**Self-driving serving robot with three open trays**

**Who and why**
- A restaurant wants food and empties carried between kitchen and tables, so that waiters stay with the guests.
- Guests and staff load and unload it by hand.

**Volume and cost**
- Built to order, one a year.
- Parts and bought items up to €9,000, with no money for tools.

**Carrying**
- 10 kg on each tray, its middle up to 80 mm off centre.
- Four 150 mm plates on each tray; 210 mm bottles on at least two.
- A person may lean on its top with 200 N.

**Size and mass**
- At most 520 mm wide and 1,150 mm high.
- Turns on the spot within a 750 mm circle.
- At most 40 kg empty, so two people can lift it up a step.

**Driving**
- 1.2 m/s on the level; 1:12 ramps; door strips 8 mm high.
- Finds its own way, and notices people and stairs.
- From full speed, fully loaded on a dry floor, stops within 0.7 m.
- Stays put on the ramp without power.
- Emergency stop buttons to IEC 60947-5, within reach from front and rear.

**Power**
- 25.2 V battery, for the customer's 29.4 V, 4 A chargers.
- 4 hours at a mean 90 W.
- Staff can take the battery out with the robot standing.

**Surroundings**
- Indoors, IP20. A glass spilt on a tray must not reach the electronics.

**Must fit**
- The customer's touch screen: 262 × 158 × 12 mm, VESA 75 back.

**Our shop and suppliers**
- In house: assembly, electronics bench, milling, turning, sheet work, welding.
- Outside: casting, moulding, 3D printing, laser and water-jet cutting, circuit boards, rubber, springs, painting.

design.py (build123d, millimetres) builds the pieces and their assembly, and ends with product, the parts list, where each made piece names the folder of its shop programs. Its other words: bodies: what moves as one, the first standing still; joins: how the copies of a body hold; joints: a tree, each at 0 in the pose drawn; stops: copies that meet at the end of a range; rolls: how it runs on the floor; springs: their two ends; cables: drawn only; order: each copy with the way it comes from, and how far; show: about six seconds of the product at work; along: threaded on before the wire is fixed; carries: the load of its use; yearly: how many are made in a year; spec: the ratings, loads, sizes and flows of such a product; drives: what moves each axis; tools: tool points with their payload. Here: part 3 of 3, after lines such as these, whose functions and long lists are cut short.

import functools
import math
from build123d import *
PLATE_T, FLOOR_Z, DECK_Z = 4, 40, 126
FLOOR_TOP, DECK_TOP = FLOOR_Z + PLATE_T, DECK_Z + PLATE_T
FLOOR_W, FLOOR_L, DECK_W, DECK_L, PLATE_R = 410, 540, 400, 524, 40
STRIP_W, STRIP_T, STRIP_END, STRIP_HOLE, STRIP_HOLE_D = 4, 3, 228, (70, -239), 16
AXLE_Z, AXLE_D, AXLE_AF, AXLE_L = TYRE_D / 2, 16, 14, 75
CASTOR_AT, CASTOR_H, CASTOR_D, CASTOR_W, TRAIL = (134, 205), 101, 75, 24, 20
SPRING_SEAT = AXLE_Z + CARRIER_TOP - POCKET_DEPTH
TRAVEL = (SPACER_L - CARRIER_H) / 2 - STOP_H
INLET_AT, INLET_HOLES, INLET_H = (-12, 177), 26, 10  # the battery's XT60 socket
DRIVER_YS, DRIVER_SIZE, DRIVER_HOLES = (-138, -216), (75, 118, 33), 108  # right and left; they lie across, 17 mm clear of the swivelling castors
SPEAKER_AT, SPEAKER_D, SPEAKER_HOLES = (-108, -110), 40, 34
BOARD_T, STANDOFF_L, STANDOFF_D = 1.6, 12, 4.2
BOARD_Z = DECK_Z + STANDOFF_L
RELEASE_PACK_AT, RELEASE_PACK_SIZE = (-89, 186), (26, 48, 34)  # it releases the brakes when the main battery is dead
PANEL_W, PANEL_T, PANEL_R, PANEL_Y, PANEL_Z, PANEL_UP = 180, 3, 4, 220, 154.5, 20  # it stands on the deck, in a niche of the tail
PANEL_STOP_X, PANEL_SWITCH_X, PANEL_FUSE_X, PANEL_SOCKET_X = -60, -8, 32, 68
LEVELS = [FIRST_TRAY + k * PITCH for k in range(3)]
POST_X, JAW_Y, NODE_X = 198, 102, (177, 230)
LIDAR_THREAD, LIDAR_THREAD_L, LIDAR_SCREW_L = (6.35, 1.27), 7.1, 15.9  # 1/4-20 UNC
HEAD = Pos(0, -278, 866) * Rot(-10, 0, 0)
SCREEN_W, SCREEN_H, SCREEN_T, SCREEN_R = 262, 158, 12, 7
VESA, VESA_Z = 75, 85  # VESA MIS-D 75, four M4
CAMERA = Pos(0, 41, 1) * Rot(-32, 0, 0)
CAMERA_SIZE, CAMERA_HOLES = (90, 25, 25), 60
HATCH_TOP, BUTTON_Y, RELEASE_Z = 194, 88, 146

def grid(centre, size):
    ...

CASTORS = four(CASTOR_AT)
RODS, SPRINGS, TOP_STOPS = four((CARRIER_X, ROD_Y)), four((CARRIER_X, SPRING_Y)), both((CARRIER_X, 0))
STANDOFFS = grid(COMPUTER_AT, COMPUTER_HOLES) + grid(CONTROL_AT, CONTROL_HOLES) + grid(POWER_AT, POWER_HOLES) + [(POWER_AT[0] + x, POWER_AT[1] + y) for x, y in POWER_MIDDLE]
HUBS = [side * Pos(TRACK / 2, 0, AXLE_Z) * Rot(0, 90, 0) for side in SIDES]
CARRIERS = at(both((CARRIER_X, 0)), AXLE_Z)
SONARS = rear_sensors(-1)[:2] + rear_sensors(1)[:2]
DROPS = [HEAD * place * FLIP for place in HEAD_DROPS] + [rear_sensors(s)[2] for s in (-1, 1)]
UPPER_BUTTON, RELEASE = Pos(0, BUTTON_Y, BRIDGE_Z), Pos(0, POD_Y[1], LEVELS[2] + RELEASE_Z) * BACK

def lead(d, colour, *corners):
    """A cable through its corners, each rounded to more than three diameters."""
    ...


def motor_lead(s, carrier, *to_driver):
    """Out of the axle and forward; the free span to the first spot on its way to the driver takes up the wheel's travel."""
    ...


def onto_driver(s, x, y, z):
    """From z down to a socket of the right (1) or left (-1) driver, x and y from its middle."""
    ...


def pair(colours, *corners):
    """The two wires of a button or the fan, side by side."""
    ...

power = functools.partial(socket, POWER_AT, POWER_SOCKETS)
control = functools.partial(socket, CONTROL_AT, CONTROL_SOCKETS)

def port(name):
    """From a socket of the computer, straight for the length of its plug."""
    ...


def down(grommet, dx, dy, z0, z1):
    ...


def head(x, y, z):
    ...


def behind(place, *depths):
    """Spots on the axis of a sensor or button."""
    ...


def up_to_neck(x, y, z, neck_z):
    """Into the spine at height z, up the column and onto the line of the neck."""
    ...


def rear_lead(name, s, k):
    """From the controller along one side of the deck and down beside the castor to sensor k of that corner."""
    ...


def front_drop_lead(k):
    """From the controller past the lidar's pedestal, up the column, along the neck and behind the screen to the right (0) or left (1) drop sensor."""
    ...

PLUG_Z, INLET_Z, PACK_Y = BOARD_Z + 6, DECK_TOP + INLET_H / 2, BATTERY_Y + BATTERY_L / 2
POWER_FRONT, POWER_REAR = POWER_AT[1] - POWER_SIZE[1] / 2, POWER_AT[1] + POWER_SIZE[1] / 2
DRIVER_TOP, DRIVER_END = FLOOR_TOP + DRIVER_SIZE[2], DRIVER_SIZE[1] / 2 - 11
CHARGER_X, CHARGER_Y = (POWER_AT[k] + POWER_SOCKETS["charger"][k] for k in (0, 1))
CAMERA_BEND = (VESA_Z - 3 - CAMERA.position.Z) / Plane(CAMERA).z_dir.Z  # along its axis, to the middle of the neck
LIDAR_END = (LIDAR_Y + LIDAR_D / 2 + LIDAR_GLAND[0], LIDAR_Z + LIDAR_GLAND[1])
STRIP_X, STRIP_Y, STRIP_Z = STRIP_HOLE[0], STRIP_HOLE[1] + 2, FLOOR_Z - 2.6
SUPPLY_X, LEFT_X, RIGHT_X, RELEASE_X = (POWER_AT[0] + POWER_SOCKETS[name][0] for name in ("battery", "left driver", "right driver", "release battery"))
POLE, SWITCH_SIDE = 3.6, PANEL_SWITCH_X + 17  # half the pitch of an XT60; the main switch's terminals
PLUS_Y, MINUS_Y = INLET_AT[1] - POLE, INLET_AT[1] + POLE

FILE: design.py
# Supply rails, none of them shown:
#   25.2 V, 30 A: battery (7S6P with protection board) > XT60 on the deck > 30 A fuse > main switch, on > power board J1 (XT60); 4 mm2 wires.
#   25.2 V motor rail, 24 A peak: power board contactor K1 > J2, J3 (XT30) > left and right driver; 2 x 1.5 mm2. At 13 N m and 139 rpm a motor
#     takes 21 A in its phases (the driver gives 30) and 300 W, which is 12 A from the rail.
#   25.2 V stop loop: 5 A fuse > lower stop button > upper stop button > latch Q2 > timer T1 and the controller board.
#   25.2 V brake rail, 1.1 A: the same fuse > Q3, held by T1 and the controller's watchdog > K1's coil, both drivers' enable inputs and both brakes.
#   22.2 V, 0.93 A: brake release battery > J13 > release button > both brakes. The power board keeps it charged, and diodes part it from the brake rail.
#   12 V, 4.5 A: power board converter, behind the same fuse > computer 1.7 A, lidar 0.7 A, screen 0.7 A, controller board 1.2 A.
#   5 V, 1 A and 3.3 V, 0.2 A: controller board > sonars, drop sensors and its own logic.
#   29.4 V, 4 A: charging socket > J12 > 5 A fuse > diodes > J12's middle pin > main switch, off > 30 A fuse > battery; 1.3 mm2 wires. The switch
#     is a changeover: off, the battery has the charger alone, and is full in about 4.5 hours; on, it has the robot alone. The socket's pins are dead.
#     A charger plugged in with the switch on bars driving, and the screen asks for the robot to be switched off.
# Motors: each driver feeds its hub motor's three phases, reads its Hall sensors and encoder, and passes on the brake's pair from J10 or J11,
#   by one cable through the axle; the controller board commands both drivers over CAN.
# Stopping: either button or the controller drops the latch. The drivers then slow the robot at 1.4 m/s2, and after 1 s T1 drops Q3, and with it K1,
#   the drivers' enable and the brakes' coils. A dead supply drops them at once, and the controller or its watchdog within 0.1 s if the wheels don't slow.
#   Springs then apply 6 N m a wheel, 145 N in all, which is 1.5 times what holds 63 kg on 9 degrees. On a dry floor they alone stop from 1.2 m/s
#   within 0.55 m, 0.1 s of delay included. On ramps and wet floors the tyres' grip is the limit, and it drives at 0.5 m/s, as it does within 2 m of
#   the stairs on its map. The computer stays on. The latch stays off when the button is released,
#   until the robot is restarted at the screen. The drivers charge through 22 ohm before K1 closes, and the controller reads their rail, which shows
#   a welded contact. To push the robot, hold the release button behind the bridge; it feeds the brakes alone, from the release battery.
# Sensors: lidar by Ethernet, depth camera and screen with its face camera by USB, all to the computer; four sonars and four drop
#   sensors to the controller board, which also switches the fan and the light strip. The speaker hangs on the computer's USB.
#   The depth camera finds stairs, feet and bags, from the nose onward. The front drop sensors see the floor 210 mm ahead of the castors and 25 mm
#   outside the tyres, so an edge met at a slant gives more warning than one met head-on; the rear ones see it 170 mm behind the castors.
#   That is enough at the 0.4 m/s at which the robot backs and docks. The skirt is no bumper: a blow or a stalled wheel shows in the drivers'
#   current and following error, and the controller then drops the latch.
# Plugs of unlike duty differ in family or in their number of pins.
CABLES = [
    *[lead(4, colour, (x, PACK_Y, 104), (x, y, 104), (x, y, INLET_Z), (INLET_AT[0] - 24, y, INLET_Z)) for colour, x, y in (("red", -50, PLUS_Y), ("black", -55, MINUS_Y))],
    lead(4, "red", (INLET_AT[0] + 8, PLUS_Y, INLET_Z), (8, PLUS_Y, INLET_Z), (PANEL_FUSE_X, 161, PANEL_Z), (PANEL_FUSE_X, PANEL_Y - 40, PANEL_Z)),
    lead(4, "red", (PANEL_FUSE_X - 7, PANEL_Y - 22, PANEL_Z), (SWITCH_SIDE, PANEL_Y - 22, PANEL_Z)),
    lead(4, "red", (SWITCH_SIDE, PANEL_Y - 13, 147), (SUPPLY_X + POLE, PANEL_Y - 13, 139), (SUPPLY_X + POLE, POWER_REAR, PLUG_Z)),
    lead(4, "black", (INLET_AT[0] + 8, MINUS_Y, INLET_Z), (20, MINUS_Y, INLET_Z), (SUPPLY_X - POLE, 194, PLUG_Z), (SUPPLY_X - POLE, POWER_REAR, PLUG_Z)),
    lead(4, "black", (PANEL_SOCKET_X, PANEL_Y - 20, PANEL_Z), (PANEL_SOCKET_X, 180, PANEL_Z), (40, 170, 171), (CHARGER_X + 4, CHARGER_Y, 171), (CHARGER_X + 4, CHARGER_Y, BOARD_Z + BOARD_T)),
    lead(2.5, "red", *power("charger", 164), (CHARGER_X, 176, PANEL_Z), (CHARGER_X, PANEL_Y - PANEL_T - 24, PANEL_Z)),
    lead(2.5, "black", *power("release battery", 152), (RELEASE_X, RELEASE_PACK_AT[1] - RELEASE_PACK_SIZE[1] / 2, 152)),
    lead(5, "red", (LEFT_X, POWER_FRONT, PLUG_Z), (LEFT_X, 44, PLUG_Z), (76, 14, PLUG_Z + 4), *down(1, -6, 4, PLUG_Z + 4, 106), (20, -110, 108), *onto_driver(-1, 22, 0, 108)),
    lead(5, "red", (RIGHT_X, POWER_FRONT, PLUG_Z), (RIGHT_X, 46, PLUG_Z), (84, 24, PLUG_Z + 4), *down(1, 1, 6, PLUG_Z + 4, 97), *onto_driver(1, 40, 18, 97)),
    lead(3, "orange", *power("left brake", 167), (88, 44, 166), *down(1, 6, -5, 166, 112), (70, -150, 112), *onto_driver(-1, 22, -26, 112)),
    lead(3, "orange", *power("right brake", 162), (82, 40, 162), *down(1, 7, 1, 160, 92), *onto_driver(1, 40, -24, 92)),
    motor_lead(1, "right carrier", (76, -92, 64), (76, DRIVER_YS[0] + 14, 62), (DRIVER_END, DRIVER_YS[0] + 14, 62)),
    motor_lead(-1, "left carrier", (-70, -92, 86), (-68, -130, 92), *onto_driver(-1, 38, 18, 102)),
    lead(3, "yellow", *control("left driver", 158), *down(1, -6, -4, 158, 115), *onto_driver(-1, 22, -14, 115)),
    lead(3, "yellow", *control("right driver", 162), *down(1, -1, -7, 162, 92), *onto_driver(1, 26, -10, 92)),
    *pair(("white", "brown"), (PANEL_STOP_X, PANEL_Y - 44, PANEL_Z), (PANEL_STOP_X, 167, PANEL_Z), (PANEL_STOP_X, 161, 165), *power("lower stop", 165)[::-1]),
    *pair(("white", "brown"), *power("head", 164), (13, 62, 163), (14, 31, 163), (14, 31, 936), *behind(UPPER_BUTTON, 57, 44)),
    *pair(("green", "grey"), *power("head", 161), (13, 65, 160), (14, 34, 160), (14, 34, LEVELS[2] + RELEASE_Z), *behind(RELEASE, 44, 24)),
    lead(4, "grey", *power("controller", 171), (65, 68, 171), (65, -92, 170), *control("power", 170)[::-1]),
    lead(3.5, "red", *power("computer", 162), (-88, 40, 158), *port("12 V")[::-1]),
    lead(3, "red", *power("lidar", 158), (3, 66, 153), (3, 41, 150), (3, 41, LIDAR_END[1]), (3, *LIDAR_END)),
    lead(3, "red", *power("screen", 163), (9, 67, 158), *up_to_neck(9, 35, 156, VESA_Z + 4), head(9, SCREEN_T, VESA_Z + 4)),
    lead(4, "blue", *port("lidar"), (-72, -66, 146), (-72, 62, 146), (-14, 64, 146), (-3, 41, 146), (-3, 41, LIDAR_END[1]), (-3, *LIDAR_END)),
    lead(4, "black", *port("screen"), (-65, -64, 150), (-65, 60, 152), (-13, 64, 152), *up_to_neck(-9, 35, 152, VESA_Z + 6), head(-9, SCREEN_T, VESA_Z + 6)),
    lead(4, "black", *port("camera"), (-65, -64, 156), (-65, 60, 158), (-13, 64, 158), *up_to_neck(-13, 31, 158, VESA_Z - 3),
         *behind(HEAD * CAMERA, -CAMERA_BEND, -CAMERA_SIZE[2])),
    lead(2.5, "black", port("speaker")[0], *down(0, 6, 2, PLUG_Z, 100), (*SPEAKER_AT, 96), (*SPEAKER_AT, FLOOR_TOP + 22)),
    lead(2.5, "yellow", *control("computer", 160), (-13, -160, 160), (-13, -160, BOARD_Z + BOARD_T)),
    *pair(("red", "black"), *control("fan", 158), (40, -202, 158), (40, -202, DECK_TOP + 15)),
    lead(2.5, "white", *control("light", 164), *down(2, -6, 0, 164, 106), (STRIP_X, STRIP_Y, 106), (STRIP_X, STRIP_Y, STRIP_Z), (STRIP_X, 0.5 + STRIP_W - FLOOR_L / 2, STRIP_Z)),
    front_drop_lead(0),
    front_drop_lead(1),
    *[rear_lead(name, s, k) for s, names in ((-1, ("sonar 1", "sonar 2", "drop 3")), (1, ("sonar 3", "sonar 4", "drop 4"))) for k, name in enumerate(names)],
]

# ---- The product ----


def copies(piece, *numbers):
    return [f"{piece}-{n}" for n in numbers]


def run(piece, first, last):
    return copies(piece, *range(first, last + 1))


def put(names, way=(0, 0, 1), travel=40, **more):
    return {"put": [names] if isinstance(names, str) else names, "from": [round(v, 5) for v in way], "travel": travel, **more}


def screwed(kind, first, last, way=(0, 0, 1), travel=40):
    """Washers, then their screws."""
    return [put(run(f"{kind} {piece}", first, last), way, travel) for piece in ("washer", "screw with thread lock")]


def group(name, first, *steps):
    return {"group": name, "steps": [{"put": [first] if isinstance(first, str) else first}, *steps]}


def made(material, finish, *names, **more):
    return {name: {"folder": name.lower().replace(" ", "_"), "material": material, "finish": finish, **more} for name in names}


def bought(what, finish, material, grams, **more):
    return {"bought": what, "finish": finish, "material": material, "grams": grams, **more}


def standard(size, *names, finish="blackened steel"):
    return {name: {"bought": size, "finish": finish} for name in names}


def thread(male, d, pitch, start, end):
    return {"male": male, "d": d, "pitch": pitch, "from": list(start), "to": list(end)}


MOTOR = "brushless hub motor 6.5 in, 24 V 250 W, 6.5 N m, with N35H magnets, Hall sensors, 1024-line encoder and spring-applied brake 6 N m"
CASTOR = "swivel castor 75 mm, polyurethane, ball bearing swivel, 50 kg"
ALU, BARE, BLACK = "aluminium 5052-H32", "aluminium", "#1c1c1e plastic"
BELOW, FRONT, REAR = (0, 0, -1), (0, -1, 0), (0, 1, 0)
HEAD_BACK, HEAD_UP, CAMERA_BACK = Plane(HEAD).y_dir, Plane(HEAD).z_dir, Plane(HEAD * CAMERA).z_dir
HANDS = ["right", "left"]
CORNERS = ["front right", "rear right", "rear left", "front left"]
HUB_FIXED, HUB_TURNING = ["Hub axle", "Hub stator", "Hub winding", "Hall board", "Encoder head", "Brake magnet", "Brake armature"], ["Hub rotor", "Rotor yoke", "Magnet ring", "Hub cover", "Encoder disc", "Brake lining", "Tyre"]


def hub(n, pieces, ring):
    return [f"{piece}-{n}" for piece in pieces] + run(f"Hub bearing {ring} ring", 2 * n - 1, 2 * n)


def castor(n):
    return [put([f"Castor {part}-{n}" for part in ("plate", "fork", "wheel")], BELOW), put(run("Castor screw with thread lock", 4 * n - 3, 4 * n), BELOW, 20)]


def suspension(n):
    """The carrier gets its bearings on the bench, and slides down its rods."""
    name = f"{HANDS[n - 1]} slide"
    return [group(name, f"Wheel carrier-{n}", put(run("Linear bearing", 2 * n - 1, 2 * n), travel=60), put(copies("Circlip", 4 * n - 3, 4 * n - 1), travel=15), put(copies("Circlip", 4 * n - 2, 4 * n), BELOW, 15)),
            put(f"@{name}", travel=90)]


def wheel(n):
    """It goes in from below, as it is changed; its plug is reached with the nose shell off."""
    name = f"{HANDS[n - 1]} motor"
    return [group(name, hub(n, HUB_FIXED, "inner") + hub(n, HUB_TURNING, "outer"), put(f"Axle lock nut-{n}", (2 * n - 3, 0, 0), 20)), put(f"@{name}", BELOW, 180),
            put(f"Axle clamp-{n}", BELOW, 60), put(run("Clamp screw with thread lock", 4 * n - 3, 4 * n), BELOW, 70)]


def level(k):
    """A tray, and the posts and length of column that stand on it."""
    members = run("Post", 2 * k + 1, 2 * k + 2) if k < 2 else ["Right top frame-1", "Left top frame-1"]
    tube = f"Column-{k + 1}" if k < 2 else "Column head-1"
    steps = [group(f"tray {k + 1}", f"Tray-{k + 1}", put(run("Tray rim", 2 * k + 1, 2 * k + 2)), put(f"Edge guard-{k + 1}")), put(f"@tray {k + 1}", travel=600)]
    for n, member in enumerate(members):
        tops = [put(run("Bridge insert", 2 * n + 1, 2 * n + 2))] if k == 2 else []
        steps += [group(member.lower(), member, put(run("Node insert", 4 * k + 2 * n + 1, 4 * k + 2 * n + 2), BELOW), *tops), put(f"@{member.lower()}", travel=600)]
    hatch = [put(run("Pod insert", 1, 2), REAR)] if k == 2 else []
    for n, x in ((1, 60), (3, -60)):
        steps += [{"put": run(piece, 4 * k + n, 4 * k + n + 1), "path": [[0, 0, -40], [x, 0, 0]]} for piece in ("Node washer", "Node screw with thread lock")]
    steps += [group(tube.lower(), tube, put(run("Column insert", 2 * k + 3, 2 * k + 4)), put(f"Column seal-{k + 1}", BELOW), *hatch), put(f"@{tube.lower()}", travel=600)]
    return steps + screwed("Column", 2 * k + 1, 2 * k + 2, travel=260)


def sensor(kind, n, place):
    """A sensor goes in from the side that it looks to, and its nut from behind."""
    way = Plane(place).z_dir
    return [put(f"{kind}-{n}", way), put(f"{kind} nut-{n}", -way, 16)]


def head_sensor(n):
    """A front drop sensor goes up into its pod, and its nut in from the front."""
    way = Plane(DROPS[n - 1]).z_dir
    return [put(f"Drop sensor-{n}", way), {"put": [f"Drop sensor nut-{n}"], "path": [[round(v, 3) for v in move] for move in (way * -16, HEAD_BACK * -50)]}]


def corner(k):
    name, way = CORNERS[k], REAR if "rear" in CORNERS[k] else FRONT
    side = "right" in name
    sensors = [step for n in (2 * side, 2 * side + 1) for step in sensor("Sonar", n + 1, SONARS[n])] + sensor("Drop sensor", 3 + side, DROPS[2 + side]) if "rear" in name else []
    return [group(f"{name} corner", f"{name.capitalize()} shell-1", put(copies("Shell insert", k + 1, k + 5), BELOW), *sensors), put(f"@{name} corner", way, 200)]


CORNER_SHELLS = [f"{name.capitalize()} shell-1" for name in CORNERS]
MEMBERS = run("Post", 1, 4) + ["Right top frame-1", "Left top frame-1"]
INSERT_SEATS = {
    "Shell insert": CORNER_SHELLS * 2,
    "Cover insert": ["Frame foot-1"] * 2 + ["Frame foot-2"] * 2,
    "Pod insert": ["Column head-1"] * 2,
    "Foot insert": ["Frame foot-1"] * 4 + ["Frame foot-2"] * 4,
    "Node insert": [member for member in MEMBERS for _ in range(2)],
    "Column insert": [piece for piece in ("Lidar pedestal-1", "Column-1", "Column-2", "Column head-1") for _ in range(2)],
    "Bridge insert": [member for member in MEMBERS[4:] for _ in range(2)],
    "Housing insert": ["Screen housing-1"] * 4,
}

# The deck is pressed down 12 mm, with 85 N, against the springs before its screws go in.
# The base's leads are laid before nose and tail go on. Those of the head are plugged on the bench, and fed into the neck as the head slides on;
# they are dropped down the finished column through its hatch, tied there, and drawn out of the spine's foot
ORDER = [
    {"put": ["Floor plate-1"]},
    put(run("Spacer", 1, 8) + run("Guide rod", 1, 4) + run("Bump stop", 3, 6)), *suspension(1), *suspension(2), put(run("Chassis screw with thread lock", 1, 12), BELOW),
    put(run("Suspension spring", 1, 4), travel=60),
    put("LED light strip-1", BELOW), put("Floor grommet-1"), put(run("Motor driver", 1, 2) + ["Speaker-1", "Cradle dock-1"], travel=100),
    put(run("Floor screw", 1, 4) + run("Driver screw with thread lock", 1, 4)), *screwed("Dock", 1, 2),
    group("deck", "Deck-1", put(run("Standoff", 1, len(STANDOFFS)), BELOW), put(run("Bump stop", 1, 2) + run("Castor spacer", 1, 8) + run("Spring pilot", 1, 4), BELOW), *screwed("Pilot", 1, 4, BELOW),
          put(run("Grommet", 1, 6) + run("Castor screw with thread lock", 17, 32)),
          *[step for n in range(1, 5) for step in castor(n)], put("Battery socket-1"), put(run("Socket screw", 1, 2))),
    put("@deck", travel=200), put(run("Chassis screw with thread lock", 13, 22)),
    put(["Computer-1", "Controller board-1", "Power board-1", "Fan-1", "Brake release battery-1"]), put(run("Board screw", 1, len(STANDOFFS)) + run("Fan screw with thread lock", 1, 4)),
    group("panel", "Service panel-1", put(["Emergency stop button-1", "Fuse holder-1", "Charging socket-1"], REAR, 60), put("Main switch-1", FRONT),
          put(["Panel nut M22-1", *run("Panel nut M16", 1, 2)], FRONT, 60), put("Panel nut M12-1", REAR)),
    put("@panel", travel=60), put(run("Panel screw with thread lock", 1, 2), travel=60),
    group("lidar", "Lidar pedestal-1", put(run("Column insert", 1, 2)), {"put": ["Lidar-1"], "path": [[0, 0, 5], [0, -140, 0]]}, put("Lidar washer-1", BELOW, 70), put("Lidar screw with thread lock-1", BELOW, 70)),
    put("@lidar", travel=60), *screwed("Pedestal", 1, 4, travel=180),
    *[step for n in (1, 2) for step in (group(f"foot {n}", f"Frame foot-{n}", put(run("Foot insert", 4 * n - 3, 4 * n), BELOW, 110), put(run("Cover insert", 2 * n - 1, 2 * n), travel=20)), put(f"@foot {n}", travel=280))],
    put(run("Foot screw with thread lock", 1, 8), BELOW, 130), put(run("Post core", 1, 2), travel=120), *wheel(1), *wheel(2),
    *[step for k in range(4) for step in corner(k)], put(run("Shell screw with thread lock", 1, 8), BELOW),
    *[step for k in range(3) for step in level(k)],
    put(run("Bridge half", 1, 2)), *screwed("Beam", 1, 2), put("Bridge plate-1"), put(run("Bridge screw with thread lock", 1, 4)), put("Bridge mat-1"),

    group("head", "Screen housing-1", put(run("Housing insert", 1, 4), HEAD_BACK), *head_sensor(1), *head_sensor(2), put("Screen-1", HEAD_UP, 170), *screwed("Head", 1, 4, HEAD_BACK),
          put("Depth camera-1", -CAMERA_BACK), *screwed("Head", 5, 6, CAMERA_BACK, 20)),
    put("@head", -HEAD_BACK, 80), *screwed("Head", 7, 10, HEAD_BACK, 20), {"put": ["Cable tie-1"], "in_place": "tied"},
    group("pod", "Button pod-1", put("Emergency stop button-2", travel=60), {"put": ["Panel nut M22-2"], "path": [[0, 0, -44], [0, -60, 0]]},
          put("Brake release button-1", REAR), put("Panel nut M16-3", FRONT, 70)),
    put("@pod", REAR), *screwed("Pod", 1, 2, REAR, 70),
    group("battery", "Battery cradle-1", put("Battery-1"), {"put": run("Battery strap", 1, 2), "in_place": "tied"}),
    put("@battery", REAR, 380), {"put": ["Thumb screw-1"], "path": [[0, 0, 22], [0, 50, 0]]}, {"put": ["Battery plug-1"], "path": [[-8, 0, 0], [0, 0, 60], [0, 140, 0]]},
    put("Nose shell-1", FRONT, 280), put("Tail shell-1", REAR, 340), put(run("Cover washer", 1, 4), travel=20), put(run("Cover screw", 1, 4), travel=20),
    *[{"put": copies("Tray mat", n, n + 2, n + 4), "path": [[0, 0, 5], [0, y, 0]]} for n, y in ((1, -260), (2, 260))],
]

product = {
    "name": "Three-tray steward delivery robot",
    "yearly": 1,
    "pieces": {
        **made(ALU, BARE, "Floor plate", "Deck", "Tray", "Tray rim", "Bridge plate"),
        **made(ALU, "black paint", "Service panel"),
        **made("aluminium 6061-T6", BARE, "Spacer", "Castor spacer", "Wheel carrier", "Post core"),
        **made("hardened shaft steel", "steel", "Guide rod"),
        **made("spring steel", "steel", "Suspension spring"),
        **made("stainless steel 304", "stainless steel", "Axle clamp"),
        **made("silicone", "#2a2a2c rubber", "Tray mat", "Bridge mat"),
        # The printed pieces are of a carbon-filled grade
        **made("PA12", BLACK, "Nose shell", "Tail shell", "Front right shell", "Front left shell", "Rear right shell", "Rear left shell", "Frame foot", "Post", "Right top frame",
               "Left top frame", "Lidar pedestal", "Column", "Column head", "Button pod", "Bridge half", "Battery cradle", "Cradle dock", "Spring pilot"),
        **made("PA12", "#38383a plastic", "Screen housing"),
        **made("FR4", "green plastic", "Power board", "Controller board"),
        "Tyre": bought(MOTOR, "black rubber", "rubber NR", 400),
        "Hub rotor": bought(MOTOR, "black paint", "aluminium A380", 380),
        "Rotor yoke": bought(MOTOR, "steel", "mild steel S235", 250),
        "Magnet ring": bought(MOTOR, "nickel", "sintered steel", 190),
        "Hub cover": bought(MOTOR, "black paint", "aluminium A380", 130),
        "Hub axle": bought(MOTOR, "steel", "steel C45", 120, threads=[thread(True, AXLE_D, 1.5, (0, 0, -AXLE_L), (0, 0, 16 - AXLE_L))]),
        "Hub stator": bought(MOTOR, "steel", "electrical steel M400-50A", 560),
        "Hub winding": bought(MOTOR, "copper", "copper", 330),
        "Hall board": bought(MOTOR, "green plastic", "FR4", 4),
        "Brake magnet": bought(MOTOR, "zinc steel", "mild steel S235", 320),
        "Brake armature": bought(MOTOR, "steel", "mild steel S235", 130),
        "Brake lining": bought(MOTOR, "brown plastic", "bakelite", 5),
        "Encoder disc": bought(MOTOR, "stainless steel", "stainless steel 304", 8),
        "Encoder head": bought(MOTOR, "black plastic", "PBT-GF30", 3),
        "Hub bearing inner ring": bought(MOTOR, "steel", "bearing steel 100Cr6", 14),
        "Hub bearing outer ring": bought(MOTOR, "steel", "bearing steel 100Cr6", 25),
        "Castor plate": bought(CASTOR, "zinc steel", "steel DC01", 90),
        "Castor fork": bought(CASTOR, "zinc steel", "steel DC01", 110),
        "Castor wheel": bought(CASTOR, "grey rubber", "TPU", 90),
        "Linear bearing": bought("linear ball bearing LM12LUU, 12 x 21 x 57, sealed", "steel", "bearing steel 100Cr6", 80),
        "Circlip": bought("circlip DIN 471 21 x 1.2", "blackened steel", "spring steel", 1.4, flexible=True),
        "Bump stop": bought("rubber buffer 15 x 10 with stud M4 x 6", "black rubber", "rubber NR", 4, threads=[thread(True, 4, 0.7, (0, 0, 0), (0, 0, 6))]),
        "Battery socket": bought("XT60 socket with flange, 30 A", "yellow plastic", "PA6", 6),
        "Battery plug": bought("XT60 plug, 30 A", "yellow plastic", "PA6", 4),
        "Thumb screw": bought("knurled thumb screw DIN 464 M5 x 10", "zinc steel", "free-cutting steel 11SMnPb30", 15, threads=[thread(True, 5, 0.8, (0, 0, 0), (0, 0, -10))]),
        "Battery": bought("lithium-ion battery 25.2 V 15.6 Ah (393 Wh) with protection board and thermistor", "blue plastic", "PVC", 2200),
        "Battery strap": bought("hook-and-loop webbing strap 25 x 500", "dark grey fabric", "fabric", 12, flexible=True),
        "Brake release battery": bought("lithium-ion battery 22.2 V 0.45 Ah with protection board", "blue plastic", "PVC", 85),
        "Motor driver": bought("hub servo driver 24 to 48 V, 15 A lasting and 30 A peak, CAN, enable input", "black paint", "aluminium 6063-T6", 280),
        "Computer": bought("single-board computer with graphics accelerator, heat sink and its own fan, 12 V 20 W", "dark grey paint", "aluminium 6063-T6", 180),
        "Lidar": bought("16-line 3D lidar, 360 degrees, 12 V 8 W", "#101014 plastic", "aluminium 6061-T6", 590, threads=[thread(False, *LIDAR_THREAD, (0, 0, 0), (0, 0, LIDAR_THREAD_L))]),
        "Screen": bought("11 in touch screen with face camera and microphone, 12 V 8 W", "#08080a plastic", "glass", 520,
                         threads=[thread(False, 4, 0.7, (x, SCREEN_T, z), (x, SCREEN_T - 7, z)) for x, z in grid((0, VESA_Z), (VESA, VESA))]),
        "Depth camera": bought("wide-angle stereo depth camera, 127 x 80 degrees, USB 5 V 2 W", "black paint", "aluminium 6063-T6", 75,
                               threads=[thread(False, 4, 0.7, (s * CAMERA_HOLES / 2, 0, CAMERA_SIZE[2]), (s * CAMERA_HOLES / 2, 0, CAMERA_SIZE[2] - 7)) for s in (-1, 1)]),
        "Sonar": bought("ultrasonic sensor M16, 5 V", "black plastic", "ABS", 12, threads=[thread(True, 16, 1, (0, 0, 0), (0, 0, -15))]),
        "Drop sensor": bought("time-of-flight distance sensor M16, 2 degree beam, 2 m, 5 V", "black plastic", "ABS", 10, threads=[thread(True, 16, 1, (0, 0, 0), (0, 0, -15))]),
        "Speaker": bought("USB speaker 40 mm, 5 V 3 W", "black plastic", "ABS", 40),
        "Fan": bought("fan 60 x 15, 12 V 1.5 W", "black plastic", "PBT-GF30", 35),
        "LED light strip": bought("LED strip in silicone, blue-white, 12 V 10 W", "#cfe0ff plastic", "silicone", 45),
        "Emergency stop button": bought("emergency stop button 22 mm, normally closed, 24 V 3 A", "red plastic", "PA6", 45, threads=[thread(True, 22, 1, (0, 0, 0), (0, 0, -16))]),
        "Brake release button": bought("push button 16 mm, normally open, 36 V 2 A", "yellow plastic", "PA6", 10, threads=[thread(True, 16, 1, (0, 0, 0), (0, 0, -12))]),
        "Main switch": bought("changeover toggle switch, break before make, with screw terminals, 32 V DC 50 A", "black plastic", "PA6", 40, threads=[thread(True, 12, 0.75, (0, 0, 0), (0, 0, 11))]),
        "Panel nut M12": bought("panel nut M12 x 0.75", "nickel", "brass C360", 1, threads=[thread(False, 12, 0.75, (0, 0, 0), (0, 0, 2.5))]),
        "Fuse holder": bought("panel fuse holder with fuse 32 V 30 A", "black plastic", "PBT-GF30", 18, threads=[thread(True, 16, 1, (0, 0, 0), (0, 0, -12))]),
        "Charging socket": bought("GX16 panel socket, 2 pins, 30 V 7 A", "nickel", "zinc", 14, threads=[thread(True, 16, 1, (0, 0, 0), (0, 0, -12))]),
        "Panel nut M22": bought("panel nut M22 x 1", "black plastic", "PA6", 2, threads=[thread(False, 22, 1, (0, 0, 0), (0, 0, 4))]),
        **{name: bought("panel nut M16 x 1", "nickel", "brass C360", 3, threads=[thread(False, 16, 1, (0, 0, 0), (0, 0, 3))]) for name in ("Panel nut M16", "Sonar nut", "Drop sensor nut")},
        "Axle lock nut": bought("thin all-metal lock nut M16 x 1.5", "zinc steel", "steel C45", 18, threads=[thread(False, AXLE_D, 1.5, (0, 0, 0), (0, 0, 8))]),
        "Lidar screw with thread lock": bought("button head screw 1/4-20 x 5/8", "blackened steel", "bolt steel 23MnB4", 5, threads=[thread(True, *LIDAR_THREAD, (0, 0, 0), (0, 0, -LIDAR_SCREW_L))]),
        "Lidar washer": bought("washer 1/4 in, 7 x 18 x 1.6", "zinc steel", "steel DC01", 3),
        "Floor grommet": bought("rubber grommet for a 16 mm hole in 4 mm plate", "black rubber", "rubber EPDM", 1),
        "Edge guard": bought("rubber edge strip for 3 mm plate, 223 long", "black rubber", "rubber EPDM", 3),
        "Cable tie": bought("cable tie 150 x 3.6", "black plastic", "PA6", 1, flexible=True),
        "Grommet": bought("rubber grommet for a 30 mm hole in 4 mm plate", "black rubber", "rubber EPDM", 3),
        **standard("ISO7380 M6x16", "Chassis screw with thread lock", "Foot screw with thread lock"),
        **standard("ISO7380 M6x20", "Panel screw with thread lock"),
        **standard("ISO4762 M5x16", "Clamp screw with thread lock", "Beam screw with thread lock"),
        **standard("ISO4762 M5x20", "Node screw with thread lock", "Column screw with thread lock"),
        **standard("ISO7380 M5x25", "Bridge screw with thread lock"),
        **standard("ISO7380 M5x12", "Castor screw with thread lock"),
        **standard("ISO7380 M4x8", "Driver screw with thread lock"),
        **standard("ISO7380 M4x10", "Pedestal screw with thread lock", "Shell screw with thread lock", "Dock screw with thread lock", "Pilot screw with thread lock", "Cover screw"),
        **standard("ISO7380 M4x12", "Head screw with thread lock", "Pod screw with thread lock"),
        **standard("ISO7089 M4", "Pedestal washer", "Head washer", "Dock washer", "Pilot washer", "Cover washer", "Pod washer"),
        **standard("ISO7089 M5", "Node washer", "Column washer", "Beam washer"),
        **standard("ISO7380 M4x20", "Fan screw with thread lock"),
        **standard("ISO7380 M3x8", "Floor screw", "Board screw", "Socket screw"),
        **standard("ORING 95x3", "Column seal", finish="black rubber"),
        **standard("STANDOFF M3x12", "Standoff", finish="zinc steel"),
        **standard("INSERT M4x8", "Shell insert", "Cover insert", "Pod insert", "Housing insert", finish="brass"),
        **standard("INSERT M5x10", "Node insert", "Column insert", "Bridge insert", finish="brass"),
        **standard("INSERT M6x12", "Foot insert", finish="brass"),
    },
    "bodies": {
        "chassis": ["Floor plate-1"],
        **{f"{hand} carrier": [f"Wheel carrier-{n}", f"Axle clamp-{n}", f"Axle lock nut-{n}", *run("Clamp screw with thread lock", 4 * n - 3, 4 * n), *hub(n, HUB_FIXED, "inner"),
                               *run("Linear bearing", 2 * n - 1, 2 * n), *run("Circlip", 4 * n - 3, 4 * n)] for n, hand in enumerate(HANDS, 1)},
        **{f"{hand} wheel": hub(n, HUB_TURNING, "outer") for n, hand in enumerate(HANDS, 1)},
        **{f"{name} fork": [f"Castor fork-{n}"] for n, name in enumerate(CORNERS, 1)},
        **{f"{name} castor wheel": [f"Castor wheel-{n}"] for n, name in enumerate(CORNERS, 1)},
    },
    "joins": [
        *[[f"Circlip-{n + 1}", f"Linear bearing-{n // 2 + 1}", "snap"] for n in range(8)],
        ["Battery plug-1", "Battery socket-1", "press"],  # its sprung pins hold it
        ["Brake release battery-1", "Deck-1", "glue"],  # by adhesive tape
        *[[name, "Deck-1", "press"] for name in run("Standoff", 1, len(STANDOFFS))],  # self-clinching
        *[[name, "Deck-1", "snap"] for name in run("Grommet", 1, 6)],
        ["Floor grommet-1", "Floor plate-1", "snap"],
        *[[f"Edge guard-{n}", f"Tray-{n}", "snap"] for n in (1, 2, 3)],
        ["Cable tie-1", "Column head-1", "tie"],
        *[[name, "Battery-1", "tie"] for name in run("Battery strap", 1, 2)],  # closed by hook and loop
        *[[name, "Battery cradle-1", "tie"] for name in run("Battery strap", 1, 2)],
        ["LED light strip-1", "Floor plate-1", "glue"],  # by its adhesive tape
        *[[f"Post core-{n}", f"Frame foot-{n}", "glue"] for n in (1, 2)],  # posts and top frames slide over it, and come off again
        *[[f"Tray rim-{n + 1}", f"Tray-{n // 2 + 1}", "glue"] for n in range(6)],
        *[[f"Tray mat-{n + 1}", f"Tray-{n // 2 + 1}", "rests"] for n in range(6)],
        ["Bridge mat-1", "Bridge plate-1", "glue"],
        *[[f"{kind}-{n}", seat, "press"] for kind, seats in INSERT_SEATS.items() for n, seat in enumerate(seats, 1)],  # knurled and melted in
    ],
    # A level floor holds the carriers at 0; a drive wheel goes down in a dip, and up on a ridge
    "joints": [
        *[{"name": f"{hand} suspension", "type": "slide", "on": "chassis", "moves": f"{hand} carrier", "at": list(place.position), "axis": [0, 0, 1], "range": [-TRAVEL, TRAVEL]} for hand, place in zip(HANDS, CARRIERS)],
        *[{"name": f"{hand} wheel", "type": "hinge", "on": f"{hand} carrier", "moves": f"{hand} wheel", "at": list(place.position), "axis": [1, 0, 0]} for hand, place in zip(HANDS, HUBS)],
        *[{"name": f"{name} swivel", "type": "hinge", "on": "chassis", "moves": f"{name} fork", "at": [x, y, CASTOR_H - 10], "axis": [0, 0, 1]} for name, (x, y) in zip(CORNERS, CASTORS)],
        *[{"name": f"{name} castor wheel", "type": "hinge", "on": f"{name} fork", "moves": f"{name} castor wheel", "at": [x, y + TRAIL, CASTOR_D / 2], "axis": [1, 0, 0]} for name, (x, y) in zip(CORNERS, CASTORS)],
    ],
    "stops": [{"joint": f"{hand} suspension", "at": end, "between": [f"Wheel carrier-{n}", f"Bump stop-{stop}"]} for n, hand in enumerate(HANDS, 1) for end, stop in ((TRAVEL, n), (-TRAVEL, 2 * n + 1))],
    "springs": [{"copy": f"Suspension spring-{n}", "from": [f"{HANDS[x < 0]} carrier", [x, y, SPRING_SEAT]], "to": ["chassis", [x, y, DECK_Z]]} for n, (x, y) in enumerate(SPRINGS, 1)],
    # 139 rpm gives 1.2 m/s
    "drives": [{"joint": f"{hand} wheel", "by": [f"Hub stator-{n}", f"Magnet ring-{n}"], "rated": 6.5, "peak": 13, "speed": 834, "brake": True} for n, hand in enumerate(HANDS, 1)],
    "rolls": {"along": [0, -1, 0], "wheels": [[f"{hand} wheel", f"Tyre-{n}"] for n, hand in enumerate(HANDS, 1)] + [[f"{name} castor wheel", f"Castor wheel-{n}"] for n, name in enumerate(CORNERS, 1)]},
    "tools": [{"on": f"Tray-{n}", "at": [0, y, z], "payload_kg": 10} for n, (y, z) in enumerate(zip((-70, 70, -70), LEVELS), 1)],
    "carries": [{"on": [f"Tray-{n}"], "newtons": 100} for n in (1, 2, 3)],
    "cables": CABLES,
    "order": ORDER,
    "show": [
        {"light": True, "seconds": 0.5},
        {"move": {"roll": 700}, "seconds": 2.2},
        {"move": {f"{name} swivel": 180 for name in CORNERS}, "seconds": 1},
        {"move": {"roll": 0}, "seconds": 2.5},
    ],
    "spec": {"size": [2 * NODE_X[1], None, 1022], "grams": 28500, "volts": 25.2, "watts": 90, "run_hours": 4, "ip": 20, "mates": [["Screen housing-1", "VESA 75"]]},
}
